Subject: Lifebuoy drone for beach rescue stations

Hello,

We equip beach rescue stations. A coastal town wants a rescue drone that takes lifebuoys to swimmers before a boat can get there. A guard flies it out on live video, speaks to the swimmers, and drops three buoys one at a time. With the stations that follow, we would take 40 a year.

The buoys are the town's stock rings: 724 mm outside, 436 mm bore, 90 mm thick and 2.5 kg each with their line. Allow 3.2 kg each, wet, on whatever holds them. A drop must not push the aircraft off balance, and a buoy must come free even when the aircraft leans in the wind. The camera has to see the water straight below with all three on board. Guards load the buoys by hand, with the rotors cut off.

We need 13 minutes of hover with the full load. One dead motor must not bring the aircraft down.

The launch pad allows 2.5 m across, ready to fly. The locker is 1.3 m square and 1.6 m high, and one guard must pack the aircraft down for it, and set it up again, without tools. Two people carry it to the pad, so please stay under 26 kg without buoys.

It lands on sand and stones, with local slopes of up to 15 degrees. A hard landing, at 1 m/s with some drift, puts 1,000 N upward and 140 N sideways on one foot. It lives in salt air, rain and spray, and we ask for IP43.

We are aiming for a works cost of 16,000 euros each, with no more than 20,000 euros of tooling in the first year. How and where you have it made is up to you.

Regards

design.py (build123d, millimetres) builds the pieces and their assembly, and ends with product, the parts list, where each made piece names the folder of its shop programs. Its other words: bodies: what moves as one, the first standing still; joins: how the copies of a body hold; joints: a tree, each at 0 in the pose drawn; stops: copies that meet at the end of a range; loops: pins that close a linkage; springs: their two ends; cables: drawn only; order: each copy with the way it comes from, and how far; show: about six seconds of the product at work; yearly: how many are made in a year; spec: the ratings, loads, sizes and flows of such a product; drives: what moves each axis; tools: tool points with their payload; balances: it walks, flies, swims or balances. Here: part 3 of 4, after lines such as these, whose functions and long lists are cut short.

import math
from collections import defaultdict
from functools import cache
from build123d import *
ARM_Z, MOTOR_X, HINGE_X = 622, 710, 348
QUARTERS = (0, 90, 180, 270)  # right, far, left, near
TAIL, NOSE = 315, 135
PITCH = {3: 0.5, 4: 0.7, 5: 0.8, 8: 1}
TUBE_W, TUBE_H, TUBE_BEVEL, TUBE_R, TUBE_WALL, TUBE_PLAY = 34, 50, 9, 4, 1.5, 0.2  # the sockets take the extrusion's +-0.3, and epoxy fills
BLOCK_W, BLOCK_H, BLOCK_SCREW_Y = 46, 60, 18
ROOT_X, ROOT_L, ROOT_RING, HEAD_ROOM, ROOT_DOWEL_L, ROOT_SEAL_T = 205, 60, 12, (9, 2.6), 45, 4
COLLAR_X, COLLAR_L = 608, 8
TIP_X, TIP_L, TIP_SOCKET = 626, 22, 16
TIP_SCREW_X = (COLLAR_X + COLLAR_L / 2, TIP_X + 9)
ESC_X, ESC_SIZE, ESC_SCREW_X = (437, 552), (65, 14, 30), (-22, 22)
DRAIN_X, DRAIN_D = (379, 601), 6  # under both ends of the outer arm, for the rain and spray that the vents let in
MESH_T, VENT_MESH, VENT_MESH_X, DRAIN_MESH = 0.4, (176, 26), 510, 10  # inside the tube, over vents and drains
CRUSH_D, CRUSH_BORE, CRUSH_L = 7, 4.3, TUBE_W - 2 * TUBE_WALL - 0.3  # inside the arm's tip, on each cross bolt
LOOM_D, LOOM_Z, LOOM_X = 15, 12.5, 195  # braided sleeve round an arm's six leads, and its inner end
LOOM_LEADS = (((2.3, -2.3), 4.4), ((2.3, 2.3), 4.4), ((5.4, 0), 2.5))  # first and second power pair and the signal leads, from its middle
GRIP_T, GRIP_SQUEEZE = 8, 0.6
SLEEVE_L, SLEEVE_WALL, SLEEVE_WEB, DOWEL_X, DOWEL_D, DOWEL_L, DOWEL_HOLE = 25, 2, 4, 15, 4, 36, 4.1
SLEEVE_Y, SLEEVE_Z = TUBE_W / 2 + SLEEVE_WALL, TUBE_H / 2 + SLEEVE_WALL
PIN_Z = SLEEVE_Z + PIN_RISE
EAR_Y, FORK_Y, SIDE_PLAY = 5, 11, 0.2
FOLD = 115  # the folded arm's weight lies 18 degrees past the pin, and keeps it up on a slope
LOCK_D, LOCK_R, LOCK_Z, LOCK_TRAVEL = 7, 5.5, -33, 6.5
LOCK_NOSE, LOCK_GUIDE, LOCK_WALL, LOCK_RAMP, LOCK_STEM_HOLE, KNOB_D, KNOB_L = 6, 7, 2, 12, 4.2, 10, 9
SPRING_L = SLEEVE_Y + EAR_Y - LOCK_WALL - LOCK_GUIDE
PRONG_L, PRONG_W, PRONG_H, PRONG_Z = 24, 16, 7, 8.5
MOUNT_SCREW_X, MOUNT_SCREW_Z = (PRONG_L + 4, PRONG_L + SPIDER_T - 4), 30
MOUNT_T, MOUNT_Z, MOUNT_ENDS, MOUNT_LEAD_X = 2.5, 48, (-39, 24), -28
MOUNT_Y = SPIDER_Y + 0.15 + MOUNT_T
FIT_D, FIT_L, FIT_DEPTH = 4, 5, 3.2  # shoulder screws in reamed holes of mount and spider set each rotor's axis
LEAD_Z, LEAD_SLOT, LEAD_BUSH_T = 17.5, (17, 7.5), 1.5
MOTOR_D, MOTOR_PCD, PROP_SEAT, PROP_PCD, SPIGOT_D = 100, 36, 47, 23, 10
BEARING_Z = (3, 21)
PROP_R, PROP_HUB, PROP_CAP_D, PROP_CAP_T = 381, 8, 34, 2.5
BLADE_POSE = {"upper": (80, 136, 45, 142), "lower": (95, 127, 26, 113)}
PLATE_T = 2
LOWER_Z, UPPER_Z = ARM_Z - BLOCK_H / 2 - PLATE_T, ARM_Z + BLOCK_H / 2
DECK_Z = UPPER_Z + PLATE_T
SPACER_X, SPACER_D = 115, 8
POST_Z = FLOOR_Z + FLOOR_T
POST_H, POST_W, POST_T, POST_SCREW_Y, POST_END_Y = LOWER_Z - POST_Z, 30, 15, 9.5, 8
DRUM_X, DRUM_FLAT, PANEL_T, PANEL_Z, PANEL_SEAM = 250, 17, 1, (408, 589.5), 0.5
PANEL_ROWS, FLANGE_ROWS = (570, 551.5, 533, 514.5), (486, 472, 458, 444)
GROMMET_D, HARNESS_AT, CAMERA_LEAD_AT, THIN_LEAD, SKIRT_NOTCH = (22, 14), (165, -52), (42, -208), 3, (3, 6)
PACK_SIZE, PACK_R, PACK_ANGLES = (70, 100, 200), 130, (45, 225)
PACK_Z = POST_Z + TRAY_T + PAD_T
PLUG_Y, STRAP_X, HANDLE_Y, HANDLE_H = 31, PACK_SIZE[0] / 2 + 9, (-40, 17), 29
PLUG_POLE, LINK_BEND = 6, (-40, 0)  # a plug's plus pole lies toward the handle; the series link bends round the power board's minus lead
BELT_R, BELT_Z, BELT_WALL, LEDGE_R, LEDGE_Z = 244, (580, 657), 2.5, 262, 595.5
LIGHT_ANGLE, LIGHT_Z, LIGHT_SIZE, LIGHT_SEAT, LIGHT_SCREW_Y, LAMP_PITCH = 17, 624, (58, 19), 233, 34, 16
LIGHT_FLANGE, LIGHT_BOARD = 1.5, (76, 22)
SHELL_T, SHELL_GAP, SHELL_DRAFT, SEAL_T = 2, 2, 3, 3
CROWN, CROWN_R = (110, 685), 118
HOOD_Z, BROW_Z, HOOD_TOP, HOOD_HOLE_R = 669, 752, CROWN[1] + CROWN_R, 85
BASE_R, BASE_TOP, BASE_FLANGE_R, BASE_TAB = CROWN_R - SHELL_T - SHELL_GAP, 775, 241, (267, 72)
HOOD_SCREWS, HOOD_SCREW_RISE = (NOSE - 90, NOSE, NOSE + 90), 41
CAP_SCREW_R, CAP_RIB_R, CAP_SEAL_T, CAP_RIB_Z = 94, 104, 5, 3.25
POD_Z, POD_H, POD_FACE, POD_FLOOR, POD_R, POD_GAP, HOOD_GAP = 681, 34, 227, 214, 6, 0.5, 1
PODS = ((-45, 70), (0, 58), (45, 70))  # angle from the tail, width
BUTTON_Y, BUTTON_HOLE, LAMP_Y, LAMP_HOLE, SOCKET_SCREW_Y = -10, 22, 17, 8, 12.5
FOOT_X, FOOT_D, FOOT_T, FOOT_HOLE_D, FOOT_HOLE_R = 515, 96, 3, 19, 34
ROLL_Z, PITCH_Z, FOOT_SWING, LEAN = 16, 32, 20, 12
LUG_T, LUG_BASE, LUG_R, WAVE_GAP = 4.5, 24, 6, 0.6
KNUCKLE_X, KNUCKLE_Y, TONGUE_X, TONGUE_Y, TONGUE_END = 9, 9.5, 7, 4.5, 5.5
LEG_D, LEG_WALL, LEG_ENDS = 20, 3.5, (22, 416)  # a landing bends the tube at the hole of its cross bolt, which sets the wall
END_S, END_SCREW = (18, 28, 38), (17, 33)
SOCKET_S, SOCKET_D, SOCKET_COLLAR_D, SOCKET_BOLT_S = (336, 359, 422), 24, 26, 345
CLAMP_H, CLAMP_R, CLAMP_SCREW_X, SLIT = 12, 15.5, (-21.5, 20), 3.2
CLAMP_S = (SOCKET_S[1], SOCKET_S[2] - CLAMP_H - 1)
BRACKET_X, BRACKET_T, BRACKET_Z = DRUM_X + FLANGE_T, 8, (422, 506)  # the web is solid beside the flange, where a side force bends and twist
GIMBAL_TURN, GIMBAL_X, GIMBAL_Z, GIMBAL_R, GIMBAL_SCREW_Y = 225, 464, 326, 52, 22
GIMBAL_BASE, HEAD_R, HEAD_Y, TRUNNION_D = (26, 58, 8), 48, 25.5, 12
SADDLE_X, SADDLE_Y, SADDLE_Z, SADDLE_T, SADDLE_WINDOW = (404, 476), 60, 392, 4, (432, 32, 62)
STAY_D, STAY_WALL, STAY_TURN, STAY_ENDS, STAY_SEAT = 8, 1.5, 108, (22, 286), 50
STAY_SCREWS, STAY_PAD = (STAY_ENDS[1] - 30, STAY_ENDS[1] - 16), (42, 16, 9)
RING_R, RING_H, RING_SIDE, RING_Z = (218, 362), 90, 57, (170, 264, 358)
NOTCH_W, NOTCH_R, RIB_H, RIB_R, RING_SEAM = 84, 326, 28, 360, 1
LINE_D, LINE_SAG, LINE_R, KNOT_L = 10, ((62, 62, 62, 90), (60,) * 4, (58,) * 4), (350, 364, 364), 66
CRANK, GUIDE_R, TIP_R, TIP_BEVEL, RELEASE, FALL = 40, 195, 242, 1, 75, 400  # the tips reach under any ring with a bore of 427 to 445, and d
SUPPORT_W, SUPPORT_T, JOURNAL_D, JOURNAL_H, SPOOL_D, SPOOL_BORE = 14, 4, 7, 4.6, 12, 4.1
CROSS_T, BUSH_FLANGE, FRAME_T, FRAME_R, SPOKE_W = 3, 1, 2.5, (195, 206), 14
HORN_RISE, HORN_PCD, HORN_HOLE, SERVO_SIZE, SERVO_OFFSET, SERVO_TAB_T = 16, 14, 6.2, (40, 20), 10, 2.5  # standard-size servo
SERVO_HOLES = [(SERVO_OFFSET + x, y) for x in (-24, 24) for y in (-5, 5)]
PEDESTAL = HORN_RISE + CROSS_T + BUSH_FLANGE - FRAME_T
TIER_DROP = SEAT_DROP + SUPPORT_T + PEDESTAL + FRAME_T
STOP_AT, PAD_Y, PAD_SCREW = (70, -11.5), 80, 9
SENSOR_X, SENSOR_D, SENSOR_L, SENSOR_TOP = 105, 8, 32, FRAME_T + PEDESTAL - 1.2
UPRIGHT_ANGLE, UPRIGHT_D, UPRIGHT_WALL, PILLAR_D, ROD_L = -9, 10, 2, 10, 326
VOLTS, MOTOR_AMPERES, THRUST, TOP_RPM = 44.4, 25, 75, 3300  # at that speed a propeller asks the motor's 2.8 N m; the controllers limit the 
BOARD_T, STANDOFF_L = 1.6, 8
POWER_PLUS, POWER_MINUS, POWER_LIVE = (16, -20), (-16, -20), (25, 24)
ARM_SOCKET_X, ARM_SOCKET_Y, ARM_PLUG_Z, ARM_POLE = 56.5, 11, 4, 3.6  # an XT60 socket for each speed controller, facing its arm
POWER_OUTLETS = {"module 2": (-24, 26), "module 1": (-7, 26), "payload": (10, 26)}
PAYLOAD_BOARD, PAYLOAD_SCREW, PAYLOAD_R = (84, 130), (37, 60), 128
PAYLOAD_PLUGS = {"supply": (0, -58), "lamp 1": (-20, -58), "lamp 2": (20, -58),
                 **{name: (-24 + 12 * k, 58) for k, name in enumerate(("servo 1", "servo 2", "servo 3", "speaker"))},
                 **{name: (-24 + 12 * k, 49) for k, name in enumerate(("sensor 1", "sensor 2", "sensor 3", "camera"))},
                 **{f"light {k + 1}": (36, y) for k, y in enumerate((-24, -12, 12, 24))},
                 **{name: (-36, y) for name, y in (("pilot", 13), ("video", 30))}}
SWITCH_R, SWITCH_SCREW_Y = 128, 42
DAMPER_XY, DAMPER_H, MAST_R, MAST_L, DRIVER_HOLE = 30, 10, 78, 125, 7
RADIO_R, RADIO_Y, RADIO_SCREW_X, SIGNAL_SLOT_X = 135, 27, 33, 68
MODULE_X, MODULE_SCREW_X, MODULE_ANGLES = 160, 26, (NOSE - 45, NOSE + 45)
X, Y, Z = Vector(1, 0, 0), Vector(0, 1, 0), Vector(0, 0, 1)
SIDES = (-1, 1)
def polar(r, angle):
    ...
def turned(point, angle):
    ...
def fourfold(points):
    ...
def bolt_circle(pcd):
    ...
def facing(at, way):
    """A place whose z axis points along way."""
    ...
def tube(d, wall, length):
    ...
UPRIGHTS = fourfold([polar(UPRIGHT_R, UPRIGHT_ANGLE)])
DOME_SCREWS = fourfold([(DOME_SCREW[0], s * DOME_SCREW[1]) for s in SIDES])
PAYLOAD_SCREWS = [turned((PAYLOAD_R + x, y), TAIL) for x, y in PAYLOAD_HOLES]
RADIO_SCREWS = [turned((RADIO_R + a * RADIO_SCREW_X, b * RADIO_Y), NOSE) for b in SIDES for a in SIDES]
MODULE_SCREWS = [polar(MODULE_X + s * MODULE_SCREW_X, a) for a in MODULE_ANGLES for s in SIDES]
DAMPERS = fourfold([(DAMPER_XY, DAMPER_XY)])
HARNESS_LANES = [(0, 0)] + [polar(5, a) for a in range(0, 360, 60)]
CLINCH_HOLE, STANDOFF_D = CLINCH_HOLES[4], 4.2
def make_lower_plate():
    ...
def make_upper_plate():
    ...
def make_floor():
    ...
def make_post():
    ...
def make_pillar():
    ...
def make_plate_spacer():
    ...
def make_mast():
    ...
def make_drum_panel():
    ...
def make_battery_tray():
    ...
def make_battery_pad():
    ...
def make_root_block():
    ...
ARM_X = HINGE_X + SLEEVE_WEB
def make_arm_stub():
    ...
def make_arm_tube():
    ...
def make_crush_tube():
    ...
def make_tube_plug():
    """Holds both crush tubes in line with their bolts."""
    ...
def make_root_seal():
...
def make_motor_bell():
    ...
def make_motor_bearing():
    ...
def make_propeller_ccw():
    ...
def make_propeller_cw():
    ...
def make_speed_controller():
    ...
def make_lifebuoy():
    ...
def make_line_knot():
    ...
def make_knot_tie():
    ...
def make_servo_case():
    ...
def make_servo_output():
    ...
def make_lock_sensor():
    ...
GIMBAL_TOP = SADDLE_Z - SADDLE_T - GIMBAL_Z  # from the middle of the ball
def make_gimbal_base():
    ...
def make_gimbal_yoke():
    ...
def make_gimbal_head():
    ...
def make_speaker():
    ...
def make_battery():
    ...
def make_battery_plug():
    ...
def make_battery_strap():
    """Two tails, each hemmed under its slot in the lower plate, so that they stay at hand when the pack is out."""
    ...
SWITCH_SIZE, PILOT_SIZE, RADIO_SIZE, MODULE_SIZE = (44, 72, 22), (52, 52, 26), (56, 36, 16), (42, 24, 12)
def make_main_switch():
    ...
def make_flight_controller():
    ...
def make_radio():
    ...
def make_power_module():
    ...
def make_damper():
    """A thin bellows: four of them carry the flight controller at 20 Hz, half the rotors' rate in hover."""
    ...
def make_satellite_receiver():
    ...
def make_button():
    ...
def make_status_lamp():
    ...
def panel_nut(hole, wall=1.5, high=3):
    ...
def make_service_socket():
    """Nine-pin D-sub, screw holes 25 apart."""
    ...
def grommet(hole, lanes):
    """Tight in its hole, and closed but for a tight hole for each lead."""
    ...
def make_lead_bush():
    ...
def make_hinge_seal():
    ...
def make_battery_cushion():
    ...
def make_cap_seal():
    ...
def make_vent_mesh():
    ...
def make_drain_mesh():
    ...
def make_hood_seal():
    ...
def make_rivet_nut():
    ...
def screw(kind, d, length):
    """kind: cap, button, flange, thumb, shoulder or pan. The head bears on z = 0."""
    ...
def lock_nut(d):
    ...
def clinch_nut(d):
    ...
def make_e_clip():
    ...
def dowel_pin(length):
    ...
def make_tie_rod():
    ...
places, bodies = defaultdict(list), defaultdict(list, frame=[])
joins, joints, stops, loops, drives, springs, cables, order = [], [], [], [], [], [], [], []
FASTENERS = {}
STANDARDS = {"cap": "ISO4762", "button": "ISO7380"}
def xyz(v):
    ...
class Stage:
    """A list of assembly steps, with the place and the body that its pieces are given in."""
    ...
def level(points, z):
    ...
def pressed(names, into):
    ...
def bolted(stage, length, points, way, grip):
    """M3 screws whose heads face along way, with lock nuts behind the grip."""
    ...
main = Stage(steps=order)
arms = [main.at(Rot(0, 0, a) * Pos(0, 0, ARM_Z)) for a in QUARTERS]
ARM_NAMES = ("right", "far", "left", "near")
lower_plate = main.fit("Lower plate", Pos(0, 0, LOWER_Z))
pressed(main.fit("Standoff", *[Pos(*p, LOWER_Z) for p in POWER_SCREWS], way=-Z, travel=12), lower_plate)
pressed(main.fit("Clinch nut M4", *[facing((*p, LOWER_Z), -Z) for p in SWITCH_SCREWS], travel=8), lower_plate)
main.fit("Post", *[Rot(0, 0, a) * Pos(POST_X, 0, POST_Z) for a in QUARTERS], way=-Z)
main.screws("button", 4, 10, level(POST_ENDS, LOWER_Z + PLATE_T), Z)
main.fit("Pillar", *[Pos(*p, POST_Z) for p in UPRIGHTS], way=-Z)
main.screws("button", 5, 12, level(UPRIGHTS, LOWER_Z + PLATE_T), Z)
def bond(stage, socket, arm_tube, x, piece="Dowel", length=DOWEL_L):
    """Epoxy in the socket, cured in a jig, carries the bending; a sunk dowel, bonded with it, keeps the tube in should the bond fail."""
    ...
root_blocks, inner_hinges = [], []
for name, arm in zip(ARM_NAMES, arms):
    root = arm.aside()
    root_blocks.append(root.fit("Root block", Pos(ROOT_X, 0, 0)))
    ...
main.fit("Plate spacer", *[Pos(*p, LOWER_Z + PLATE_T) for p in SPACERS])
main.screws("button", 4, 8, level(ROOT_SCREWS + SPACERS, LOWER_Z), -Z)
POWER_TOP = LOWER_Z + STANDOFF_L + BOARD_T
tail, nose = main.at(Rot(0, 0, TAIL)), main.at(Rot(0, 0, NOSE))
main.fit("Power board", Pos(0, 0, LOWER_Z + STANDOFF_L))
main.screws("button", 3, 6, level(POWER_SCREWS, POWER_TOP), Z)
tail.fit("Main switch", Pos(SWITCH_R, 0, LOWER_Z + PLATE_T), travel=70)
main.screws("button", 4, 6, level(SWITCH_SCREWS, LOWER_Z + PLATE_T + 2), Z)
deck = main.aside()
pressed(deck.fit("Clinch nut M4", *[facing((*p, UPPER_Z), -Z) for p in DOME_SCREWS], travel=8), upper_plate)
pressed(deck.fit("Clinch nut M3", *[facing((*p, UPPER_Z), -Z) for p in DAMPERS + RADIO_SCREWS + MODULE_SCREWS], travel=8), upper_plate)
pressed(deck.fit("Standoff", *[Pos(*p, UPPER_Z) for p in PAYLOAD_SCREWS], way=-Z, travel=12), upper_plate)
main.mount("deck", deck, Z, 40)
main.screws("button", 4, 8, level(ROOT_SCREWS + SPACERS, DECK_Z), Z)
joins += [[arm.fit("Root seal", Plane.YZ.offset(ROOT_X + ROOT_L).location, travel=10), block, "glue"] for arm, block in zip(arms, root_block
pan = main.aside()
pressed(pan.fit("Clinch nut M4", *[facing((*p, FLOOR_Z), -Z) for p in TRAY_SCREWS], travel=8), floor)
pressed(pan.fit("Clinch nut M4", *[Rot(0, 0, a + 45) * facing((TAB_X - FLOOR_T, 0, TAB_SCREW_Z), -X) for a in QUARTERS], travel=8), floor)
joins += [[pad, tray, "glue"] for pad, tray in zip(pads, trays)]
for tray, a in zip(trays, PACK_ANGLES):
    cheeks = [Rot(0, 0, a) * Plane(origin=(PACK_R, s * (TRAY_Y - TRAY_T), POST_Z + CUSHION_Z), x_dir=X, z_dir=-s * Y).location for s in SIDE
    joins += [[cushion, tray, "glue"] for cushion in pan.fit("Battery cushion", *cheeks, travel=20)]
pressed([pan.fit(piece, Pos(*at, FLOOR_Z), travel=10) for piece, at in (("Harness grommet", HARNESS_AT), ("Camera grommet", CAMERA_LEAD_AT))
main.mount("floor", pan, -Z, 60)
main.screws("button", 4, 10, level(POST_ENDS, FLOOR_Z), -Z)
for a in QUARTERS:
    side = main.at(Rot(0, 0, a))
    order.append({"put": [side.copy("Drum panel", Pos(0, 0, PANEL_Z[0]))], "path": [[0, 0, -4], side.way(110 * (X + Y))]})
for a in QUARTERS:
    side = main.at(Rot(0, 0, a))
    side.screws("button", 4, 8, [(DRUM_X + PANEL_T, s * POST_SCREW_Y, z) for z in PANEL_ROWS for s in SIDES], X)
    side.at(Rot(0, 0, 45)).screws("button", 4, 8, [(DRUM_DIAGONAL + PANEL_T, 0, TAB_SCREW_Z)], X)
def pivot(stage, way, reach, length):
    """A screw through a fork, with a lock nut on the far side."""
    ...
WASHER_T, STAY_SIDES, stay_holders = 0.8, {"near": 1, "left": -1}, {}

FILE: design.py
for name, a in zip(ARM_NAMES, QUARTERS):
    leg = main.aside(Rot(0, 0, a))
    leg.fit("Leg bracket", Plane.XZ.offset(-BRACKET_T / 2).location)
    shin = leg.at(LEG)
    clamps = shin.fit("Leg clamp", *[Pos(0, 0, s) for s in CLAMP_S], way=X, travel=30)
    socket = shin.fit("Leg socket", Pos(0, 0, SOCKET_S[0]), way=-Z, travel=80)
    for x, half in zip(CLAMP_SCREW_X, CLAMP_EARS):
        shin.screws("cap", 4, 2 * half, [(x, -half, s + CLAMP_H / 2) for s in CLAMP_S], -Y)
    joins += [[clamp, socket, "clamp"] for clamp in clamps]
    reach = SOCKET_COLLAR_D / 2
    if name in STAY_SIDES:
        reach = HOLDER_D / 2
        stay_holders[name] = shin.fit("Stay holder", Pos(0, 0, SOCKET_BOLT_S) * Rot(90 - 90 * STAY_SIDES[name], 0, 0), way=-Z, travel=25)
    leg_tube = shin.fit("Leg tube", Pos(0, 0, LEG_ENDS[0]), way=-Z, travel=90)
    shin.fit("Washer", *[facing((s * reach, 0, SOCKET_BOLT_S), s * X) for s in SIDES], travel=8)
    pivot(shin.at(Pos(0, 0, SOCKET_BOLT_S)), -X, reach + WASHER_T, 40 if name in STAY_SIDES else 35)
    leg_end = shin.fit("Leg end", way=-Z, travel=25)
    shin.screws("cap", 3, 12, [(s * END_SCREW[0], -END_EAR, END_SCREW[1]) for s in SIDES], -Y)
    joins.append([leg_end, leg_tube, "clamp"])
    ankle = leg.at(Pos(FOOT_X, WAVE_GAP / 2, PITCH_Z), f"{name} ankle")
    ankle_block = ankle.fit("Foot knuckle", Pos(0, 0, -KNUCKLE_RISE), way=-Z, travel=25)
    washer = ankle.fit("Wave washer", facing((0, TONGUE_Y - WAVE_GAP / 2 + 0.05, 0), Y), way=X, travel=25)
    pivot(ankle, Y, KNUCKLE_Y, 25)
    ankle.joint(f"{name} foot pitch", "hinge", "frame", (0, 0, 0), Y, range=[-FOOT_SWING, FOOT_SWING], holds_by=[washer, leg_end])
    sole = ankle.at(Pos(WAVE_GAP / 2, 0, -KNUCKLE_RISE), f"{name} foot")
    foot = sole.fit("Foot", Pos(0, 0, -ROLL_Z), way=-Z, travel=25)
    washer = sole.fit("Wave washer", facing((KNUCKLE_X - WAVE_GAP / 2 + 0.05, 0, 0), X), way=Y, travel=55)
    pivot(sole, -X, LUG_X + LUG_T, 35)
    sole.joint(f"{name} foot roll", "hinge", ankle.body, (0, 0, 0), X, range=[-FOOT_SWING, FOOT_SWING], holds_by=[washer, ankle_block])
    for s in SIDES:
        stops += [{"joint": f"{name} foot pitch", "at": s * FOOT_SWING, "between": [ankle_block, leg_end]}, {"joint": f"{name} foot roll", "at": s * FOOT_SWING, "between": [foot, ankle_block]}]
    side = main.at(Rot(0, 0, a))
    side.mount(f"{name} leg", leg, X, 40)
    side.screws("button", 4, 16, [(BRACKET_X, s * POST_SCREW_Y, z) for z in FLANGE_ROWS for s in SIDES], X)


# Gimbal camera, on its two stays
outboard = main.at(Rot(0, 0, GIMBAL_TURN))
stays = {name: outboard.at(stay_place(side)) for name, side in STAY_SIDES.items()}
for name, stay in stays.items():
    joins.append([stay.fit("Stay", Plane(origin=(STAY_ENDS[0], 0, 0), x_dir=Z, z_dir=X).location, travel=35), stay_holders[name], "glue"])
outboard.fit("Camera saddle", travel=20)
for stay in stays.values():
    bolted(stay, 20, [(x, 0, STAY_PAD[2]) for x in STAY_SCREWS], Z, STAY_PAD[2] + STAY_D / 2)
gimbal = outboard.at(Pos(GIMBAL_X, 0, GIMBAL_Z))
yoke, head = gimbal.at(body="camera yoke"), gimbal.at(body="camera")
unit = [gimbal.copy("Gimbal base"), yoke.copy("Gimbal yoke"), head.copy("Gimbal head")]
gimbal.step(unit, [0, 0, -1], 80)
gimbal.screws("button", 3, 10, [(0, s * GIMBAL_SCREW_Y, GIMBAL_TOP + SADDLE_T) for s in SIDES], Z)
yoke.joint("camera pan", "hinge", "frame", (0, 0, GIMBAL_TOP - GIMBAL_BASE[2]), Z, range=[-150, 150])
head.joint("camera tilt", "hinge", yoke.body, (0, 0, 0), Y, range=[-20, 90])
drives += [{"joint": joint, "by": by, "rated": 0.08, "peak": 0.2, "speed": 120} for joint, by in (("camera pan", unit[:2]), ("camera tilt", unit[1:]))]


def servo(stage, moving, name, sheet):
    """Bolts a servo under a sheet that lies on z = 0, and gives it its joint's drive."""
    parts = [stage.copy("Servo case"), stage.at(body=moving).copy("Servo output")]
    stage.step(parts, stage.way(-Z), 30)
    bolted(stage, 10, level(SERVO_HOLES, -SERVO_TAB_T), -Z, SERVO_TAB_T + sheet)
    drives.append({"joint": name, "by": parts, "rated": 1.2, "peak": 3, "speed": 300})


# Dropper: three tiers on four tie rods; tier 1 is the lowest.
# Each ring goes in here lying on its tier; in service it comes from below, the way it falls, with the arms drawn in
ROD_TOP = POST_Z + 11
main.fit("Tie rod", *[Pos(*p, ROD_TOP) for p in UPRIGHTS], way=-Z, travel=20)
frames, rings = {}, {}

for n in (3, 2, 1):
    z = RING_Z[n - 1] - TIER_DROP
    main.fit("Upper upright" if n == 3 else "Upright", *[Pos(*p, z + FRAME_T) for p in UPRIGHTS], way=-Z, travel=ROD_L)
    tier = main.aside(Pos(0, 0, z))
    frames[n] = tier.fit("Ring frame")
    servo(tier, f"crank {n}", f"release {n}", FRAME_T)
    tier.fit("Lock sensor", Pos(SENSOR_X, 0, 0), way=-Z, travel=25)
    tier.fit("Sensor nut", facing((SENSOR_X, 0, FRAME_T), Z), facing((SENSOR_X, 0, 0), -Z), travel=25)
    tier.fit("Guide", *[Pos(*p, FRAME_T) for p in GUIDES + [STOP_AT]], travel=30)
    crank = tier.at(Pos(0, 0, HORN_RISE), f"crank {n}")
    cross = crank.aside()
    link = cross.fit("Cross link")
    pressed(cross.fit("Clinch nut M4", *[facing((*p, 0), -Z) for p in fourfold([(CRANK, 0)])], travel=8), link)
    crank.mount(f"cross {n}", cross, Z, 20)
    crank.screws("button", 3, 6, level(bolt_circle(HORN_PCD), CROSS_T), Z)
    crank.fit("Pivot bush", *[Pos(*p, CROSS_T) for p in fourfold([(CRANK, 0)])], travel=20)
    crank.joint(f"release {n}", "hinge", "frame", (0, 0, 0), Z, range=[0, RELEASE])
    if n == 2:
        tier.at(Pos(0, -PAD_Y, 0) * Rot(0, 0, NOSE)).fit("Speaker", way=-Z)
        tier.screws("button", 3, 8, level(SPEAKER_SCREWS, FRAME_T), Z)
    for name, a in zip(ARM_NAMES, QUARTERS):
        finger = tier.at(Rot(0, 0, a) * Pos(CRANK, 0, FRAME_T + PEDESTAL), f"{name} support {n}")
        finger.fit("Support arm", travel=20)
        finger.joint(f"{name} support {n}", "hinge", crank.body, (0, 0, 0), Z)
        loops.append({"between": [finger.body, "frame"], "type": "slot", "at": finger.point(GUIDE_R - CRANK, 0, SUPPORT_T / 2), "axis": [0, 0, 1], "along": finger.way(X)})
    crank.screws("flange", 4, 12, level(fourfold([(CRANK, 0)]), CROSS_T + BUSH_FLANGE + JOURNAL_H), Z)
    tier.screws("flange", 4, 30, level(GUIDES + [STOP_AT], FRAME_T + PEDESTAL + JOURNAL_H), Z)
    tier.fit("Lock nut M4", *[facing((*p, 0), -Z) for p in GUIDES + [STOP_AT]], travel=15)
    rings[n] = tier.at(Pos(0, 0, TIER_DROP), f"ring {n}")
    rings[n].fit("Lifebuoy", travel=RING_H)
    main.mount(f"tier {n}", tier, -Z, ROD_L)
main.fit("Lock nut M5", *[facing((*p, RING_Z[0] - TIER_DROP), -Z) for p in UPRIGHTS], travel=20)

# Avionics
PAYLOAD_TOP, PILOT_Z = UPPER_Z + STANDOFF_L + BOARD_T, DECK_Z + DAMPER_H
tail.fit("Payload board", Pos(PAYLOAD_R, 0, UPPER_Z + STANDOFF_L))
main.screws("button", 3, 6, level(PAYLOAD_SCREWS, PAYLOAD_TOP), Z)
main.fit("Damper", *[Pos(*p, DECK_Z) for p in DAMPERS], travel=20)
main.fit("Flight controller", Pos(0, 0, PILOT_Z), travel=130)
main.screws("button", 3, 6, level(DAMPERS, PILOT_Z + 2), Z)
nose.fit("Control radio", Pos(RADIO_R, RADIO_Y, DECK_Z))
nose.fit("Video transmitter", Pos(RADIO_R, -RADIO_Y, DECK_Z))
main.fit("Power module", *[Rot(0, 0, a) * Pos(MODULE_X, 0, DECK_Z) for a in MODULE_ANGLES])
main.screws("button", 3, 6, level(RADIO_SCREWS + MODULE_SCREWS, DECK_Z + 2), Z)
nose.fit("Satellite receiver", Pos(MAST_R, 0, DECK_Z + MAST_L), travel=20)

# Belt, with lights at nose and tail
for a in QUARTERS:
    quarter, outward = main.at(Rot(0, 0, a)), (X + Y).normalized()
    if a + 45 not in (NOSE, TAIL):
        quarter.fit("Belt panel", way=outward, travel=150)
        continue
    lit = quarter.aside()
    panel = lit.fit("Light panel")
    for s in SIDES:
        seat = lit.at(light_place(s))
        joins.append([seat.fit("Light window", way=-Z, travel=20), panel, "glue"])
        seat.fit("Light board", Pos(0, 0, -LIGHT_FLANGE - BOARD_T), way=-Z, travel=20)
        seat.screws("pan", 2.2, 9.5, [(t * LIGHT_SCREW_Y, 0, -LIGHT_FLANGE - BOARD_T) for t in SIDES], -Z)
    quarter.mount(f"belt at {a + 45}", lit, outward, 150)

# Dome base with its pods
coaming = main.aside()
dome_base = coaming.fit("Dome base")
# The rivet nuts are upset behind the shell, and drawn without their bulge
joins += [[nut, dome_base, "crimp"] for nut in coaming.fit("Rivet nut", *[on_shoulder(BASE_R, a) for a in HOOD_SCREWS], travel=15)]
joins.append([coaming.fit("Hood seal", travel=30), dome_base, "glue"])
for (angle, width), button in zip(PODS, ("Arming button", None, "Stop button")):
    recess = coaming.at(Rot(0, 0, TAIL + angle))
    joins.append([recess.fit("Switch pod" if button else "Socket pod", way=-X, travel=40), dome_base, "glue"])
    if button:
        for piece, nut, y in ((button, "Button nut", BUTTON_Y), ("Status lamp", "Lamp nut", LAMP_Y)):
            recess.fit(piece, facing((POD_FLOOR, y, POD_Z), X), travel=45)
            recess.fit(nut, facing((POD_FLOOR - 2, y, POD_Z), -X), travel=30)
    else:
        recess.fit("Service socket", Plane.YZ.offset(POD_FLOOR).location * Pos(0, POD_Z), travel=30)
        recess.screws("pan", 2.2, 6.5, [(POD_FLOOR + 1, s * SOCKET_SCREW_Y, POD_Z) for s in SIDES], X)
main.mount("dome base", coaming, Z, 150)
main.screws("button", 4, 10, level(DOME_SCREWS, BELT_Z[1] + SHELL_T), Z)

# Outer arms: built on the bench, then pinned to their stubs. Their plugs pass through the stub, and reach the power board through the empty wells of the packs.
# Tip block and collar are bedded in epoxy on the waxed tube: they have no play, and still come off.
rotors, parked = [], {}
for k, (name, arm) in enumerate(zip(ARM_NAMES, arms)):
    wing = arm.aside(body=f"{name} arm")
    arm_tube = wing.fit("Arm tube", Pos(ARM_X, 0, 0))
    meshes = wing.fit("Vent mesh", *[Pos(VENT_MESH_X, s * (TUBE_W / 2 - TUBE_WALL - MESH_T / 2), 0) for s in SIDES], way=-X, travel=260)
    for x, way in zip(ESC_X, (-X, X)):
        wing.fit("Speed controller", Pos(x, 0, TUBE_WALL - TUBE_H / 2), way=way, travel=130)
        wing.screws("button", 3, 6, [(x + dx, 0, -TUBE_H / 2) for dx in ESC_SCREW_X], -Z)
    meshes += [wing.fit("Drain mesh", Pos(x, 0, TUBE_WALL - TUBE_H / 2), way=way, travel=60) for x, way in zip(DRAIN_X, (-X, X))]
    joins += [[mesh, arm_tube, "glue"] for mesh in meshes]
    wing.fit("Cable grip", Plane.YZ.offset(ARM_X).location, way=-X, travel=20)
    half = wing.aside(Pos(HINGE_X, 0, 0))
    outer_hinge = half.fit("Outer hinge")
    joins.append([half.fit("Hinge bush", facing((0, -BUSH_L / 2, PIN_Z), Y), way=-Y, travel=25), outer_hinge, "press"])
    wing.mount(f"{name} knuckle", half, -X, 30)
    bond(wing, outer_hinge, arm_tube, HINGE_X + DOWEL_X)
    wing.fit("Tip collar", Pos(COLLAR_X, 0, 0), way=X, travel=40)
    carrier = wing.aside()
    tube_plug = carrier.fit("Tube plug")
    pressed(carrier.fit("Crush tube", *[facing((x, -CRUSH_L / 2, 0), Y) for x in TIP_SCREW_X], travel=35), tube_plug)
    wing.mount(f"{name} plug", carrier, X, 45)
    tip = wing.aside()
    tip.fit("Tip block", Pos(TIP_X, 0, 0))
    tip.fit("Spider", Pos(SPIDER_X, 0, 0), way=X, travel=20)
    tip.screws("cap", 4, 14, [(TIP_X + TIP_SOCKET, 0, s * PRONG_Z) for s in SIDES], -X)
    tip.fit("Lead bush", *[Plane.YZ.offset(TIP_X + TIP_SOCKET).location * Pos(0, s * LEAD_Z) for s in SIDES], way=-X, travel=30)
    wing.mount(f"{name} tip", tip, X, 25)
    wing.screws("button", 4, 45, [(x, -BLOCK_W / 2, 0) for x in TIP_SCREW_X], -Y)
    for deck_name, flip, sense in (("upper", 0, 1), ("lower", 180, -1)):  # all upper rotors turn anticlockwise, all lower ones clockwise
        face = wing.at(Rot(flip, 0, 0))
        face.fit("Tip plate", Pos(COLLAR_X, 0, BLOCK_H / 2), travel=15)
        face.screws("button", 3, 8, [(x, s * BLOCK_SCREW_Y, BLOCK_H / 2 + PLATE_T) for x in TIP_SCREW_X for s in SIDES], Z)
        pod_group = face.aside(Pos(MOTOR_X, 0, MOUNT_Z))
        pod_group.fit("Motor mount")
        rotor_name, blade_angle = f"{name} {deck_name} rotor", BLADE_POSE[deck_name][k] - QUARTERS[k]
        bell = pod_group.at(Rot(0, 0, -blade_angle if flip else blade_angle), rotor_name)
        motor = [pod_group.copy("Motor base"), pod_group.copy("Motor stator"), *[pod_group.copy("Motor bearing", Pos(0, 0, z)) for z in BEARING_Z], bell.copy("Motor bell")]
        pod_group.step(motor, pod_group.way(Z), 20)
        pod_group.screws("button", 4, 8, level(bolt_circle(MOTOR_PCD), -MOUNT_T), -Z)
        face.mount(f"{name} {deck_name} motor", pod_group, Z, 25)
        for s in SIDES:
            face.screws("shoulder", 3, 12, [(SPIDER_X + x, s * MOUNT_Y, MOUNT_SCREW_Z) for x in MOUNT_SCREW_X], s * Y)
        joints.append({"name": rotor_name, "type": "hinge", "on": wing.body, "moves": rotor_name, "at": bell.point(0, 0, 15), "axis": [0, 0, 1]})
        drives.append({"joint": rotor_name, "by": [motor[0], motor[-1]], "rated": 2, "peak": 2.8, "speed": 6 * TOP_RPM})
        rotors.append((Stage(bell.frame, rotor_name, order), flip, sense))
    arm.mount(f"{name} arm", wing, X, 30)
    hinge = arm.at(Pos(HINGE_X, 0, 0))
    hinge.fit("Hinge pin", facing((0, -FORK_Y, PIN_Z), Y), way=-Y, travel=40)
    hinge.fit("Pin clip", Plane(origin=(0, PIN_GROOVE + 0.05 - FORK_Y, PIN_Z), x_dir=-Z, z_dir=Y).location, way=Z, travel=15)
    barrel, bolt = hinge.at(body=wing.body), hinge.at(body=f"{name} lock")
    seat_y = LOCK_GUIDE - EAR_Y
    spring = barrel.fit("Lock spring", facing((0, seat_y, LOCK_Z), Y), way=-Y, travel=45)
    lock_pin = bolt.fit("Lock pin", facing((0, seat_y - LOCK_BODY, LOCK_Z), Y), way=-Y, travel=50)
    knob = bolt.fit("Lock knob", facing((0, SLEEVE_Y, LOCK_Z), Y), travel=15)
    clear = {f"{name} upper rotor": 40 - BLADE_POSE["upper"][k] + QUARTERS[k] % 180}
    parked |= clear
    barrel.joint(f"{name} fold", "hinge", "frame", (0, 0, PIN_Z), -Y, range=[0, FOLD], after={f"{name} lock": LOCK_TRAVEL, **clear})
    bolt.joint(f"{name} lock", "slide", wing.body, (0, 0, LOCK_Z), Y, range=[0, LOCK_TRAVEL])
    stops += [{"joint": f"{name} fold", "at": at, "between": [outer_hinge, inner_hinges[k]]} for at in (0, FOLD)]
    stops += [{"joint": f"{name} lock", "at": at, "between": [part, outer_hinge]} for at, part in ((0, knob), (LOCK_TRAVEL, lock_pin))]
    springs.append({"copy": spring, "from": [bolt.body, hinge.point(0, seat_y, LOCK_Z)], "to": [wing.body, hinge.point(0, seat_y + SPRING_L, LOCK_Z)]})

# Packs and hood
packs = [main.at(Rot(0, 0, a) * Pos(PACK_R, 0, 0)) for a in PACK_ANGLES]
PLUG_Z = PACK_Z + PACK_SIZE[2] + 10
for well in packs:
    pack = well.fit("Battery", Pos(0, 0, PACK_Z), travel=400)
    strap = well.copy("Battery strap", Pos(0, 0, LOWER_Z))
    order.append({"put": [strap], "in_place": "threaded"})
    # The strap closes with hook and loop, and the plug is held by its sprung contacts and pulls out by hand
    joins += [[strap, pack, "tie"], [strap, lower_plate, "tie"], [well.fit("Battery plug", Pos(0, PLUG_Y, PLUG_Z), travel=20), pack, "press"]]
lid = tail.aside()
hood = lid.fit("Hood")
joins.append([lid.fit("Cap seal", Pos(0, 0, HOOD_TOP), travel=10), hood, "glue"])
lid.fit("Cap", travel=20)
lid.screws("pan", 2.9, 9.5, level(bolt_circle(2 * CAP_SCREW_R), HOOD_TOP - SHELL_T), -Z)
main.mount("hood", lid, Z, 140)
for a in HOOD_SCREWS:
    main.at(on_shoulder(CROWN_R, a)).screws("thumb", 4, 12, [(0, 0, 0)], Z)

# Loading, top ring first, with the rotors' supply off: the folded aircraft is set down over a stack of three rings; each ring is then pushed up the rails,
# in any turn and either way up, until it meets the drum's skirt or the ring above, and the handset runs the tier's arms out 4 mm or more below its seat.
for n, ring in rings.items():
    free = {f"release {m}": RELEASE for m in range(1, n + 1)} | {f"drop {m}": FALL for m in range(1, n)}
    ring.joint(f"drop {n}", "slide", "frame", (0, 0, 0), -Z, range=[0, FALL], loose=True, after=free)

for n, ring in rings.items():
    for a, sag in zip(QUARTERS, LINE_SAG[n - 1]):
        at_knot = ring.at(Rot(0, 0, a + 45) * Pos(LINE_R[n - 1], 0, -sag) * Rot(0, 0, 90))
        order.append({"put": [at_knot.copy("Line knot"), at_knot.copy("Knot tie")], "in_place": "tied"})

# Propellers last
for bell, flip, sense in rotors:
    bell.fit("Propeller CCW" if sense > 0 else "Propeller CW", Pos(0, 0, PROP_SEAT + PROP_HUB / 2) * Rot(flip, 0, 0), way=Z, travel=15)
    bell.fit("Propeller cap", Pos(0, 0, PROP_SEAT + PROP_HUB), travel=15)
    bell.screws("cap", 3, 16, level(bolt_circle(PROP_PCD), PROP_SEAT + PROP_HUB + PROP_CAP_T), Z)


# ---------------------------------------------------------------- cables
# Leads are drawn without their plugs, the motors' bullet connectors and the cable ties
def run(stage, *points):
    return [(stage.body, Vector(stage.point(*p))) for p in points]


def cable(d, colour, path):
    """Lays a cable along straight runs, with bends of over three diameters' radius between them."""
    ways = [(b - a).normalized() for (_, a), (_, b) in zip(path, path[1:])]
    through = [[path[0][0], xyz(path[0][1]), xyz(ways[0])]]
    for (body, p), before, after in zip(path[1:], ways, ways[1:]):
        lead = 3.3 * d * math.tan(math.radians(before.get_angle(after)) / 2)
        through += [[body, xyz(p - before * lead), xyz(before)], [body, xyz(p + after * lead), xyz(after)]] if lead > 0.05 else [[body, xyz(p), xyz(after)]]
    cables.append({"d": d, "finish": f"{colour} rubber", "through": through + [[path[-1][0], xyz(path[-1][1]), xyz(ways[-1])]]})


def plug(name, rise, *onward):
    """From a socket of the payload board straight up, then on at that height."""
    x, y = PAYLOAD_PLUGS[name]
    return run(tail, (PAYLOAD_R + x, y, PAYLOAD_TOP), (PAYLOAD_R + x, y, rise), *[(*p, rise) for p in onward])


SOCKET_Z = POWER_TOP + ARM_PLUG_Z - ARM_Z
ESC_IN, ESC_OUT = ([x + s * ESC_SIZE[0] / 2 for x in ESC_X] for s in SIDES)
for name, arm in zip(ARM_NAMES, arms):
    wing = arm.at(body=f"{name} arm")

    def across_fold(y, z, beyond=6):
        return run(arm, (LOOM_X, y, LOOM_Z + z), (ROOT_X + ROOT_L, y, LOOM_Z + z)) + run(wing, (ARM_X - 1, y, LOOM_Z + z), (ARM_X + GRIP_T + beyond, y, LOOM_Z + z))

    def dips(y, z):
        """A loop between the plates holds 70 mm of slack; folding draws 42 mm of it through the stub."""
        return run(arm, (ARM_SOCKET_X, y, SOCKET_Z), (100, y, SOCKET_Z), (100, y, 22), (130, y, 22), (130, y, -22), (160, y, -22), (160, y, LOOM_Z + z))

    # The leads cross the fold in a loose braided sleeve. A shock cord from the plate spacer pulls it back into the stub as the arm comes down, clear of the closing faces.
    cable(LOOM_D, "#26262a", across_fold(0, 0, 0))
    cable(3, "white", run(arm, (SPACER_X + SPACER_D / 2, 0, LOOM_Z), (LOOM_X, 0, LOOM_Z)))
    for s, colour in ((1, "red"), (-1, "black")):
        onward = [(378, s * 3.5, 10), (ESC_IN[0] - 10.5, s * 3.5, -2), (ESC_IN[0], s * 3.5, -2)], [(392, s * 10.5, 10), (478, s * 10.5, 6.5), (ESC_IN[1] - 10.5, s * 3.5, -8), (ESC_IN[1], s * 3.5, -8)]
        for ((y, z), d), side, last in zip(LOOM_LEADS, SIDES, onward):
            cable(d, colour, dips(side * ARM_SOCKET_Y + s * ARM_POLE, z) + across_fold(s * y, z) + run(wing, *last))
        ((y, z), d), port = LOOM_LEADS[2], PILOT_Z + 10 - ARM_Z
        bow = [(x, s * 22, high) for x, high in ((86, LOOM_Z), (120, LOOM_Z), (120, -18), (145, -18), (145, LOOM_Z), (172, LOOM_Z))]  # 55 mm of slack
        last = [(380, y, 18), (396, 0, 3.5), (ESC_IN[0], 0, 3.5)] if s > 0 else [(385, -4.5, 18.5), (455, -4.5, 18.5), (480, -9, 13), (508, -5, 2), (ESC_IN[1], -5, 2)]
        cable(d, "white", run(arm, (PILOT_SIZE[0] / 2, s * 7, port), (SIGNAL_SLOT_X, s * 7, port), (SIGNAL_SLOT_X, s * 7, LOOM_Z), *bow) + across_fold(s * y, z) + run(wing, *last))
    for y, colour in ((-4, "#a8743a"), (0, "black"), (4, "#a8743a")):
        for s, start in ((1, [(ESC_OUT[0], y, 2), (482, y, 2), (505, y, LEAD_Z)]), (-1, [(ESC_OUT[1], y, -LEAD_Z)])):
            cable(3.5, colour, run(wing, *start, (SPIDER_X + 4, y, s * LEAD_Z), (MOTOR_X + MOUNT_LEAD_X, y, s * 30), (MOTOR_X + MOUNT_LEAD_X, y, s * (MOUNT_Z + 0.6))))

HEAVY, BUS_Z, SWITCH_TOP = 7, PLUG_Z + 8, LOWER_Z + PLATE_T + SWITCH_SIZE[2]
pack_plus, pack_minus = ([run(well, (-6.5, PLUG_Y + s * PLUG_POLE, BUS_Z), (-50, PLUG_Y + s * PLUG_POLE, BUS_Z)) for well in packs] for s in SIDES)
# The packs in series: the first one's plus goes to the main switch, its minus to the second one's plus, and the second one's minus to the power board.
cable(HEAVY, "black", pack_minus[0] + run(main, (*LINK_BEND, BUS_Z)) + pack_plus[1][::-1])
cable(HEAVY, "red", pack_plus[0] + run(main, (48, 0, BUS_Z)) + run(tail, (SWITCH_R, 18, BUS_Z), (SWITCH_R, 18, SWITCH_TOP)))
cable(HEAVY, "red", run(tail, (SWITCH_R, -18, SWITCH_TOP), (SWITCH_R, -18, BUS_Z)) + run(main, (*POWER_PLUS, BUS_Z), (*POWER_PLUS, POWER_TOP)))
cable(HEAVY, "black", pack_minus[1] + run(main, (*POWER_MINUS, BUS_Z), (*POWER_MINUS, POWER_TOP)))
cable(3.5, "red", run(tail, (SWITCH_R - 6, 18, SWITCH_TOP), (SWITCH_R - 6, 18, 630)) + run(main, (*POWER_LIVE, 630), (*POWER_LIVE, POWER_TOP)))
outlets = {name: run(main, (*at, POWER_TOP), (*at, 628)) for name, at in POWER_OUTLETS.items()}
cable(4, "red", plug("supply", 690, (PAYLOAD_R + 8, -86)) + run(tail, (PAYLOAD_R + 8, -86, 646)) + run(main, (34, -50, 646), (2, -14, 628)) + outlets["payload"][::-1])
PILOT_TOP, MODULE_Z = PILOT_Z + PILOT_SIZE[2], DECK_Z + MODULE_SIZE[2] / 2
for k, (a, s) in enumerate(zip(MODULE_ANGLES, (1, -1)), 1):
    beam = main.at(Rot(0, 0, a))
    cable(4, "red", outlets[f"module {k}"] + run(beam, (110, s * 38, 628), (MODULE_X, s * 40, 628), (MODULE_X, s * 40, MODULE_Z), (MODULE_X, s * MODULE_SIZE[1] / 2, MODULE_Z)))
    cable(3, "black", run(beam, (MODULE_X - 12, 0, DECK_Z + MODULE_SIZE[2]), (MODULE_X - 12, 0, 702), (18, -s * 8, 702), (18, -s * 8, PILOT_TOP)))
cable(2, "white", run(tail, (SWITCH_R - SWITCH_SIZE[0] / 2, 0, 606), (92, 0, 606), (92, 0, 644)) + run(main, (0, 0, 644), (0, 0, PILOT_Z)))

# To the dropper, side by side through the grommet in the floor
lanes = iter([(HARNESS_AT[0] + x, HARNESS_AT[1] + y) for x, y in HARNESS_LANES])


def down_the_cage(name, z):
    lane = next(lanes)
    return plug(name, 690, turned(lane, -TAIL)) + run(main, (*lane, z))


for n in (1, 2, 3):
    z = RING_Z[n - 1] - TIER_DROP
    cable(THIN_LEAD, "black", down_the_cage(f"servo {n}", z - 20) + run(main, (60, 0, z - 20), (SERVO_OFFSET + SERVO_SIZE[0] / 2, 0, z - 20)))
    cable(THIN_LEAD, "grey", down_the_cage(f"sensor {n}", z - 28) + run(main, (SENSOR_X, 0, z - 28), (SENSOR_X, 0, z + SENSOR_TOP - SENSOR_L)))
SPEAKER_Z = RING_Z[1] - TIER_DROP - 8
cable(THIN_LEAD, "black", down_the_cage("speaker", SPEAKER_Z) + run(main, (17.1, -PAD_Y, SPEAKER_Z)))

# To the camera: through the floor, out under the near leg's bracket, and along the back of the stay
NOTCH_Z, BASE_Z = PANEL_Z[0] + SKIRT_NOTCH[1] / 2, GIMBAL_TOP - GIMBAL_BASE[2] / 2
cable(THIN_LEAD, "black", plug("camera", 712, turned(CAMERA_LEAD_AT, -TAIL)) + run(main, (*CAMERA_LEAD_AT, 396))
      + run(main.at(Rot(0, 0, QUARTERS[3])), (212, 8, 398), (228, 0, NOTCH_Z), (262, 0, NOTCH_Z), (300, -6, 418), (345, -6, 426), (392, -7, 412), (412, -26, 384))
      + run(stays["near"], (STAY_SEAT + 15, -6, 0), (STAY_SCREWS[0] - 30, -6, 0)) + run(gimbal, (-62, 62, 40), (-45, 30, BASE_Z), (-30, 14, BASE_Z), (-GIMBAL_BASE[0] / 2, 14, BASE_Z)))

# Lights, pods and radios
for s, first, second in ((-1, 2, 1), (1, 3, 4)):
    def to_light(angle):
        return run(main, (*polar(205, angle), LIGHT_Z), (*polar(LIGHT_SEAT - LIGHT_FLANGE - BOARD_T, angle), LIGHT_Z))

    cable(2.5, "black", plug(f"light {first}", 682, polar(205, s * LIGHT_ANGLE)) + to_light(TAIL + s * LIGHT_ANGLE))
    round_the_deck = [(*polar(203, s * a), 662) for a in (30, 52, 74, 96, 118, 140)]
    cable(2.5, "black", plug(f"light {second}", 678, (184, s * 48)) + run(tail, *round_the_deck, (*polar(205, s * (180 - LIGHT_ANGLE)), 662)) + to_light(NOSE - s * LIGHT_ANGLE))
    recess = tail.at(Rot(0, 0, 45 * s))
    cable(3, "black", run(recess, (POD_FLOOR - 24, BUTTON_Y, POD_Z), (170, BUTTON_Y, POD_Z)) + run(tail, (152, s * 96, POD_Z), (152, s * 96, 606), (140, s * 60, 606), (140, s * SWITCH_SIZE[1] / 2, 606)))
    cable(3, "black", plug(f"lamp {(s + 3) // 2}", 700) + run(recess, (165, LAMP_Y, 700), (186, LAMP_Y, POD_Z), (POD_FLOOR - 16, LAMP_Y, POD_Z)))
RADIO_TOP = DECK_Z + RADIO_SIZE[2]
cable(3, "grey", run(tail, (POD_FLOOR - 9, 0, POD_Z), (190, 0, POD_Z), (178, 0, 710), (8, 0, 710), (8, 0, PILOT_TOP)))
cable(3, "black", plug("pilot", 704, (20, 9)) + run(tail, (20, 9, PILOT_TOP)))
cable(3, "black", plug("video", 697, (0, 48), (-RADIO_R + 15, RADIO_Y)) + run(tail, (-RADIO_R + 15, RADIO_Y, RADIO_TOP)))
cable(3, "grey", run(nose, (14, 10, PILOT_TOP), (14, 10, 706), (RADIO_R, RADIO_Y, 706), (RADIO_R, RADIO_Y, RADIO_TOP)))
cable(3, "black", run(nose, (18, -4, PILOT_TOP), (18, -4, 715), (MAST_R - 8, 0, 745), (MAST_R - 8, 0, DECK_Z + MAST_L)))

# Grab lines, anchored in the ribs of each lifebuoy
for n, ring in rings.items():
    for a, sag in zip(QUARTERS, LINE_SAG[n - 1]):
        span = ring.at(Rot(0, 0, a + 45))
        half = [((RIB_R, 41), 0, (0.45, -1, -0.15)), ((LINE_R[n - 1] / 2 + 190, 33), 0.38, (0, -1, -sag / 130)), ((LINE_R[n - 1] + 5, 19), 0.82, (0, -1, -sag / 260))]
        through = []
        for (r, angle), drop, way in half:
            through.append((Vector(*polar(r, angle), -sag * drop), Vector(way).rotate(Axis.Z, angle).normalized()))
        through.append((Vector(LINE_R[n - 1], KNOT_L / 2, -sag), -Y))
        through += [(Vector(p.X, -p.Y, p.Z), Vector(-w.X, w.Y, -w.Z)) for p, w in through[::-1]]
        cables.append({"d": LINE_D, "finish": "#e8701c plastic", "through": [[ring.body, span.point(*p), span.way(w)] for p, w in through]})


def copies(piece, shape):
    return [place * shape for place in places[piece]]


def fasteners(piece):
    return copies(piece, screw(*FASTENERS[piece]))


if __name__ == "__main__":
    assembly = Compound(children=[
        *copies("Lower plate", make_lower_plate()),  # Lower plate
        *copies("Standoff", tube(STANDOFF_D, 0.6, STANDOFF_L)),  # Standoff
        *copies("Clinch nut M4", clinch_nut(4)),  # Clinch nut M4
        *copies("Post", make_post()),  # Post
        *copies("Pillar", make_pillar()),  # Pillar
        *copies("Root block", make_root_block()),  # Root block
        *copies("Arm stub", make_arm_stub()),  # Arm stub
        *copies("Crush tube", make_crush_tube()),  # Crush tube
        *copies("Tube plug", make_tube_plug()),  # Tube plug
        *copies("Inner hinge", make_inner_hinge()),  # Inner hinge
        *copies("Dowel", dowel_pin(DOWEL_L)),  # Dowel
        *copies("Root dowel", dowel_pin(ROOT_DOWEL_L)),  # Root dowel
        *copies("Root seal", make_root_seal()),  # Root seal
        *copies("Hinge seal", make_hinge_seal()),  # Hinge seal
        *copies("Plate spacer", make_plate_spacer()),  # Plate spacer
        *copies("Power board", make_power_board()),  # Power board
        *copies("Main switch", make_main_switch()),  # Main switch
        *copies("Upper plate", make_upper_plate()),  # Upper plate
        *copies("Clinch nut M3", clinch_nut(3)),  # Clinch nut M3
        *copies("Mast", make_mast()),  # Mast
        *copies("Floor", make_floor()),  # Floor
        *copies("Battery tray", make_battery_tray()),  # Battery tray
        *copies("Battery pad", make_battery_pad()),  # Battery pad
        *copies("Battery cushion", make_battery_cushion()),  # Battery cushion

        *copies("Harness grommet", grommet(GROMMET_D[0], HARNESS_LANES)),  # Harness grommet
        *copies("Camera grommet", grommet(GROMMET_D[1], HARNESS_LANES[:1])),  # Camera grommet
        *copies("Drum panel", make_drum_panel()),  # Drum panel
        *copies("Leg bracket", make_leg_bracket()),  # Leg bracket
        *copies("Leg clamp", make_leg_clamp()),  # Leg clamp
        *copies("Leg socket", make_leg_socket()),  # Leg socket
        *copies("Leg tube", make_leg_tube()),  # Leg tube
        *copies("Washer", tube(9, 2.35, WASHER_T)),  # Washer
        *copies("Lock nut M4", lock_nut(4)),  # Lock nut M4
        *copies("Leg end", make_leg_end()),  # Leg end
        *copies("Foot knuckle", make_foot_knuckle()),  # Foot knuckle
        *copies("Wave washer", tube(9, 2.35, 0.5)),  # Wave washer
        *copies("Foot", make_foot()),  # Foot
        *copies("Stay holder", make_stay_holder()),  # Stay holder
        *copies("Stay", make_stay()),  # Stay
        *copies("Camera saddle", make_camera_saddle()),  # Camera saddle
        *copies("Tie rod", make_tie_rod()),  # Tie rod
        *copies("Upper upright", make_upper_upright()),  # Upper upright
        *copies("Ring frame", make_ring_frame()),  # Ring frame
        *copies("Servo case", make_servo_case()),  # Servo case
        *copies("Servo output", make_servo_output()),  # Servo output
        *copies("Lock nut M3", lock_nut(3)),  # Lock nut M3
        *copies("Lock sensor", make_lock_sensor()),  # Lock sensor
        *copies("Sensor nut", panel_nut(SENSOR_D, 2.5, 4)),  # Sensor nut
        *copies("Guide", make_guide()),  # Guide
        *copies("Cross link", make_cross_link()),  # Cross link
        *copies("Pivot bush", make_pivot_bush()),  # Pivot bush
        *copies("Lifebuoy", make_lifebuoy()),  # Lifebuoy
        *copies("Support arm", make_support_arm()),  # Support arm
        *copies("Upright", make_upright()),  # Upright
        *copies("Speaker", make_speaker()),  # Speaker
        *copies("Gimbal base", make_gimbal_base()),  # Gimbal base
        *copies("Gimbal yoke", make_gimbal_yoke()),  # Gimbal yoke
        *copies("Gimbal head", make_gimbal_head()),  # Gimbal head
        *copies("Lock nut M5", lock_nut(5)),  # Lock nut M5
        *copies("Payload board", make_payload_board()),  # Payload board
        *copies("Power module", make_power_module()),  # Power module
        *copies("Damper", make_damper()),  # Damper
        *copies("Flight controller", make_flight_controller()),  # Flight controller
        *copies("Control radio", make_radio()),  # Control radio
        *copies("Video transmitter", make_radio()),  # Video transmitter
        *copies("Satellite receiver", make_satellite_receiver()),  # Satellite receiver
        *copies("Belt panel", make_belt_panel()),  # Belt panel
        *copies("Light panel", make_light_panel()),  # Light panel
        *copies("Light window", make_light_window()),  # Light window
        *copies("Light board", make_light_board()),  # Light board
        *copies("Dome base", make_dome_base()),  # Dome base
        *copies("Rivet nut", make_rivet_nut()),  # Rivet nut
        *copies("Hood seal", make_hood_seal()),  # Hood seal
        *copies("Switch pod", make_switch_pod()),  # Switch pod
        *copies("Arming button", make_button()),  # Arming button
        *copies("Button nut", panel_nut(BUTTON_HOLE)),  # Button nut
        *copies("Status lamp", make_status_lamp()),  # Status lamp
        *copies("Lamp nut", panel_nut(LAMP_HOLE)),  # Lamp nut
        *copies("Socket pod", make_socket_pod()),  # Socket pod
        *copies("Service socket", make_service_socket()),  # Service socket
        *copies("Stop button", make_button()),  # Stop button
        *copies("Arm tube", make_arm_tube()),  # Arm tube
        *copies("Vent mesh", make_vent_mesh()),  # Vent mesh
        *copies("Drain mesh", make_drain_mesh()),  # Drain mesh
        *copies("Speed controller", make_speed_controller()),  # Speed controller
        *copies("Cable grip", make_cable_grip()),  # Cable grip
        *copies("Outer hinge", make_outer_hinge()),  # Outer hinge
        *copies("Hinge bush", make_hinge_bush()),  # Hinge bush
        *copies("Tip collar", make_tip_collar()),  # Tip collar
        *copies("Tip block", make_tip_block()),  # Tip block
        *copies("Spider", make_spider()),  # Spider
        *copies("Lead bush", make_lead_bush()),  # Lead bush
        *copies("Tip plate", make_tip_plate()),  # Tip plate
        *copies("Motor mount", make_motor_mount()),  # Motor mount
        *copies("Motor base", make_motor_base()),  # Motor base
        *copies("Motor stator", make_motor_stator()),  # Motor stator
        *copies("Motor bearing", make_motor_bearing()),  # Motor bearing
        *copies("Motor bell", make_motor_bell()),  # Motor bell
        *copies("Hinge pin", make_hinge_pin()),  # Hinge pin
        *copies("Pin clip", make_e_clip()),  # Pin clip
        *copies("Lock spring", make_lock_spring()),  # Lock spring
        *copies("Lock pin", make_lock_pin()),  # Lock pin
        *copies("Lock knob", make_lock_knob()),  # Lock knob
        *copies("Battery", make_battery()),  # Battery
        *copies("Battery strap", make_battery_strap()),  # Battery strap
        *copies("Battery plug", make_battery_plug()),  # Battery plug
        *copies("Hood", make_hood()),  # Hood
        *copies("Cap seal", make_cap_seal()),  # Cap seal
        *copies("Cap", make_cap()),  # Cap
        *copies("Line knot", make_line_knot()),  # Line knot
        *copies("Knot tie", make_knot_tie()),  # Knot tie
        *copies("Propeller CCW", make_propeller_ccw()),  # Propeller CCW
        *copies("Propeller cap", make_propeller_cap()),  # Propeller cap
        *copies("Propeller CW", make_propeller_cw()),  # Propeller CW
        *fasteners("Button screw M3x6"),  # Button screw M3x6
        *fasteners("Button screw M3x8"),  # Button screw M3x8
        *fasteners("Button screw M3x10"),  # Button screw M3x10
        *fasteners("Button screw M3x20"),  # Button screw M3x20
        *fasteners("Button screw M4x6"),  # Button screw M4x6
        *fasteners("Button screw M4x8"),  # Button screw M4x8
        *fasteners("Button screw M4x10"),  # Button screw M4x10
        *fasteners("Thumb screw M4x12"),  # Thumb screw M4x12
        *fasteners("Button screw M4x16"),  # Button screw M4x16
        *fasteners("Button screw M4x25"),  # Button screw M4x25
        *fasteners("Button screw M4x35"),  # Button screw M4x35
        *fasteners("Button screw M4x40"),  # Button screw M4x40
        *fasteners("Button screw M4x45"),  # Button screw M4x45
        *fasteners("Button screw M5x12"),  # Button screw M5x12
        *fasteners("Cap screw M3x12"),  # Cap screw M3x12
        *fasteners("Cap screw M3x16"),  # Cap screw M3x16
        *fasteners("Cap screw M4x14"),  # Cap screw M4x14
        *fasteners("Cap screw M4x16"),  # Cap screw M4x16
        *fasteners("Cap screw M4x20"),  # Cap screw M4x20
        *fasteners("Flange screw M4x12"),  # Flange screw M4x12
        *fasteners("Flange screw M4x30"),  # Flange screw M4x30
        *fasteners("Pan screw 2.2x6.5"),  # Pan screw 2.2x6.5
        *fasteners("Pan screw 2.2x9.5"),  # Pan screw 2.2x9.5
        *fasteners("Pan screw 2.9x9.5"),  # Pan screw 2.9x9.5
        *fasteners("Shoulder screw M3x12"),  # Shoulder screw M3x12
    ])

# ---------------------------------------------------------------- product
GOLD, RED, BLACK, GREY = (f"{colour} anodised" for colour in ("#c9a24f", "#9c1420", "#18181b", "#55575a"))
GOLD_PAINT = "#c9a24f paint"
ALUMINIUM, STRONG, SHEET = "aluminium 6061-T6", "aluminium 7075-T6", "aluminium 5052-H32"
MADE = {
    (ALUMINIUM, BLACK): ("Lower plate", "Upper plate", "Post", "Pillar", "Plate spacer", "Mast", "Tip plate", "Propeller cap", "Leg socket", "Stay",
                         "Ring frame", "Upright", "Upper upright", "Crush tube"),
    (ALUMINIUM, RED): ("Root block", "Lock knob", "Tip collar", "Tip block", "Leg clamp", "Leg end", "Foot knuckle", "Foot", "Cross link", "Inner hinge", "Outer hinge"),
    (STRONG, BLACK): ("Leg bracket", "Leg tube"),
    (ALUMINIUM, GREY): ("Support arm",),
    (ALUMINIUM, GOLD): ("Spider",),
    ("aluminium 6063-T6", GOLD): ("Arm stub", "Arm tube"),
    (SHEET, BLACK): ("Floor", "Battery tray", "Motor mount"),
    (SHEET, "#141416 paint"): ("Drum panel",),
    ("stainless steel 316", "stainless steel"): ("Lock pin", "Hinge pin"),
    ("stainless steel 304", "stainless steel"): ("Lock spring",),
    ("acetal (POM)", "white plastic"): ("Guide", "Pivot bush", "Hinge bush"),
    ("PA12", GOLD_PAINT): ("Belt panel", "Light panel", "Switch pod", "Socket pod", "Cap"),
    ("PA12", "black plastic"): ("Stay holder", "Camera saddle", "Tube plug"),
    ("resin", "#dcdce0 plastic"): ("Light window",),
    ("ASA", GOLD_PAINT): ("Dome base",),
    ("ASA", "#101014 plastic"): ("Hood",),
    ("foam", "dark grey foam"): ("Battery pad",),
    ("rubber EPDM", "black rubber"): ("Cable grip",),
    ("FR4", "green"): ("Power board", "Payload board"),
    ("FR4", "white"): ("Light board",),
}


def thread(d, start, end, male=False, pitch=None):
    return {"male": male, "d": d, "pitch": pitch or PITCH[d], "from": list(start), "to": list(end)}


def tapped_in(d, points, z0, z1):
    return [thread(d, (*p, z0), (*p, z1)) for p in points]


def bought(name, finish, grams, material="ABS", **more):
    return {"bought": name, "finish": finish, "material": material, "grams": grams, **more}


def fastener(kind, d, length):
    if kind == "flange":
        return bought(f"flanged button screw M{d} x {length}, A4, with thread-locking patch", "stainless steel", round(0.8 + 0.08 * length, 1), "stainless steel 316", threads=[thread(d, (0, 0, 0), (0, 0, -length), True)])
    if kind == "shoulder":
        return bought(f"shoulder screw {FIT_D} f9 x {FIT_L}, M{d}, A4, with thread-locking patch", "stainless steel", 1.3, "stainless steel 316", threads=[thread(d, (0, 0, -FIT_L), (0, 0, -length), True)])
    if kind == "thumb":
        return bought(f"knurled thumb screw M{d} x {length} with hexagon socket, A4, with thread-locking patch", "stainless steel", 9, "stainless steel 316", threads=[thread(d, (0, 0, 0), (0, 0, -length), True)])
    return {"bought": f"TAPPING {d}x{length}" if kind == "pan" else f"{STANDARDS[kind]} M{d}x{length}", "finish": "stainless steel"}


MOTOR = "brushless outrunner motor 100 mm, 100 rpm/V, 44.4 V 30 A, on two sealed stainless bearings 6801"
SERVO = "waterproof servo 40 x 20, 7.4 V 2.5 A, 3 N m, steel gears 250:1, with 25T horn"
BUOY = "lifebuoy 2.5 kg with grab line"
GIMBAL = "sealed stabilised gimbal camera with a brushless motor each for pan and tilt, on a damped base, 12 V 6 W"
BUTTON, LAMP = "sealed latching push button 22 mm, 48 V 5 A", "panel lamp 8 mm, 12 V 20 mA"
ORANGE = "#e8601c plastic"
BOUGHT = {
    "Motor base": bought(MOTOR, BLACK, 62, ALUMINIUM, threads=tapped_in(4, bolt_circle(MOTOR_PCD), 0, 7)),
    "Motor stator": bought(MOTOR, "copper", 175, "copper"),
    "Motor bearing": bought(MOTOR, "stainless steel", 6, "stainless steel 420"),
    "Motor bell": bought(MOTOR, BLACK, 131, ALUMINIUM, threads=tapped_in(3, bolt_circle(PROP_PCD), PROP_SEAT, PROP_SEAT - 8)),
    "Propeller CCW": bought("carbon propeller 30 x 10, anticlockwise", "#0c0c0e plastic", 105, "carbon fibre"),
    "Propeller CW": bought("carbon propeller 30 x 10, clockwise", "#0c0c0e plastic", 105, "carbon fibre"),
    "Speed controller": bought("potted speed controller 12S, 50 V 60 A, current limit set to 30 A, with XT60 plug", GREY, 55, ALUMINIUM, threads=tapped_in(3, [(x, 0) for x in ESC_SCREW_X], 0, 6)),
    "Battery": bought("lithium-polymer battery pack 6S in a hard case with handle, 22.2 V 24 Ah 15C, with protection board and thermistor", "#2b3f73 plastic", 2950),
    "Battery plug": bought("anti-spark plug QS8, 110 A, 300 A peak", "yellow plastic", 20, "PA6"),
    "Battery strap": bought("hook-and-loop webbing strap 25 x 250, in two tails", "black fabric", 7, "fabric", flexible=True),
    "Main switch": bought("solid-state main switch with current sensor and fuse, 60 V 250 A", GREY, 120, ALUMINIUM),
    "Flight controller": bought("flight controller, three inertial units, two 5 V inputs, 3.3 V signals, 3 W", "#d9621e plastic", 75),
    "Power module": bought("potted autopilot power module 12S, 5 V 3 A, with battery voltage sensor", GREY, 25, ALUMINIUM),
    "Control radio": bought("control and telemetry radio with internal antenna, 5 V 3 W", GREY, 45, ALUMINIUM),
    "Video transmitter": bought("video transmitter with internal antenna, 12 V 5 W", GREY, 50, ALUMINIUM),
    "Satellite receiver": bought("satellite receiver with compass, 5 V 0.5 W", "white plastic", 45, threads=[thread(4, (0, 0, 0), (0, 0, -7), True)]),
    "Damper": bought("hollow silicone bellows mount 12 x 10, M3, 0.3 N/mm", "black rubber", 1.5, "silicone", threads=[thread(3, (0, 0, 0), (0, 0, -5), True), thread(3, (0, 0, DAMPER_H), (0, 0, DAMPER_H - 5))]),
    "Servo case": bought(SERVO, "black plastic", 62, "PA6-GF30"),
    "Servo output": bought(SERVO, "aluminium", 8, ALUMINIUM, threads=tapped_in(3, bolt_circle(HORN_PCD), HORN_RISE, HORN_RISE - 4.7)),
    "Lock sensor": bought("inductive proximity sensor M8 x 1, 2 mm range on all metals, NPN, 12 V 10 mA", "stainless steel", 10, "stainless steel 304",
                          threads=[thread(SENSOR_D, (0, 0, SENSOR_TOP), (0, 0, SENSOR_TOP - SENSOR_L), True)]),
    "Sensor nut": {"bought": "ISO4035 M8x1", "finish": "stainless steel"},
    "Gimbal base": bought(GIMBAL, "black plastic", 40, ALUMINIUM, threads=tapped_in(3, [(0, s * GIMBAL_SCREW_Y) for s in SIDES], GIMBAL_TOP, GIMBAL_TOP - 7)),
    "Gimbal yoke": bought(GIMBAL, "#3a3b3e plastic", 130),
    "Gimbal head": bought(GIMBAL, "#3a3b3e plastic", 180),
    "Speaker": bought("sealed horn speaker with amplifier and microphone, 12 V 10 W", "black plastic", 110, threads=tapped_in(3, [(s * PAD_SCREW, 0) for s in SIDES], 0, -7)),
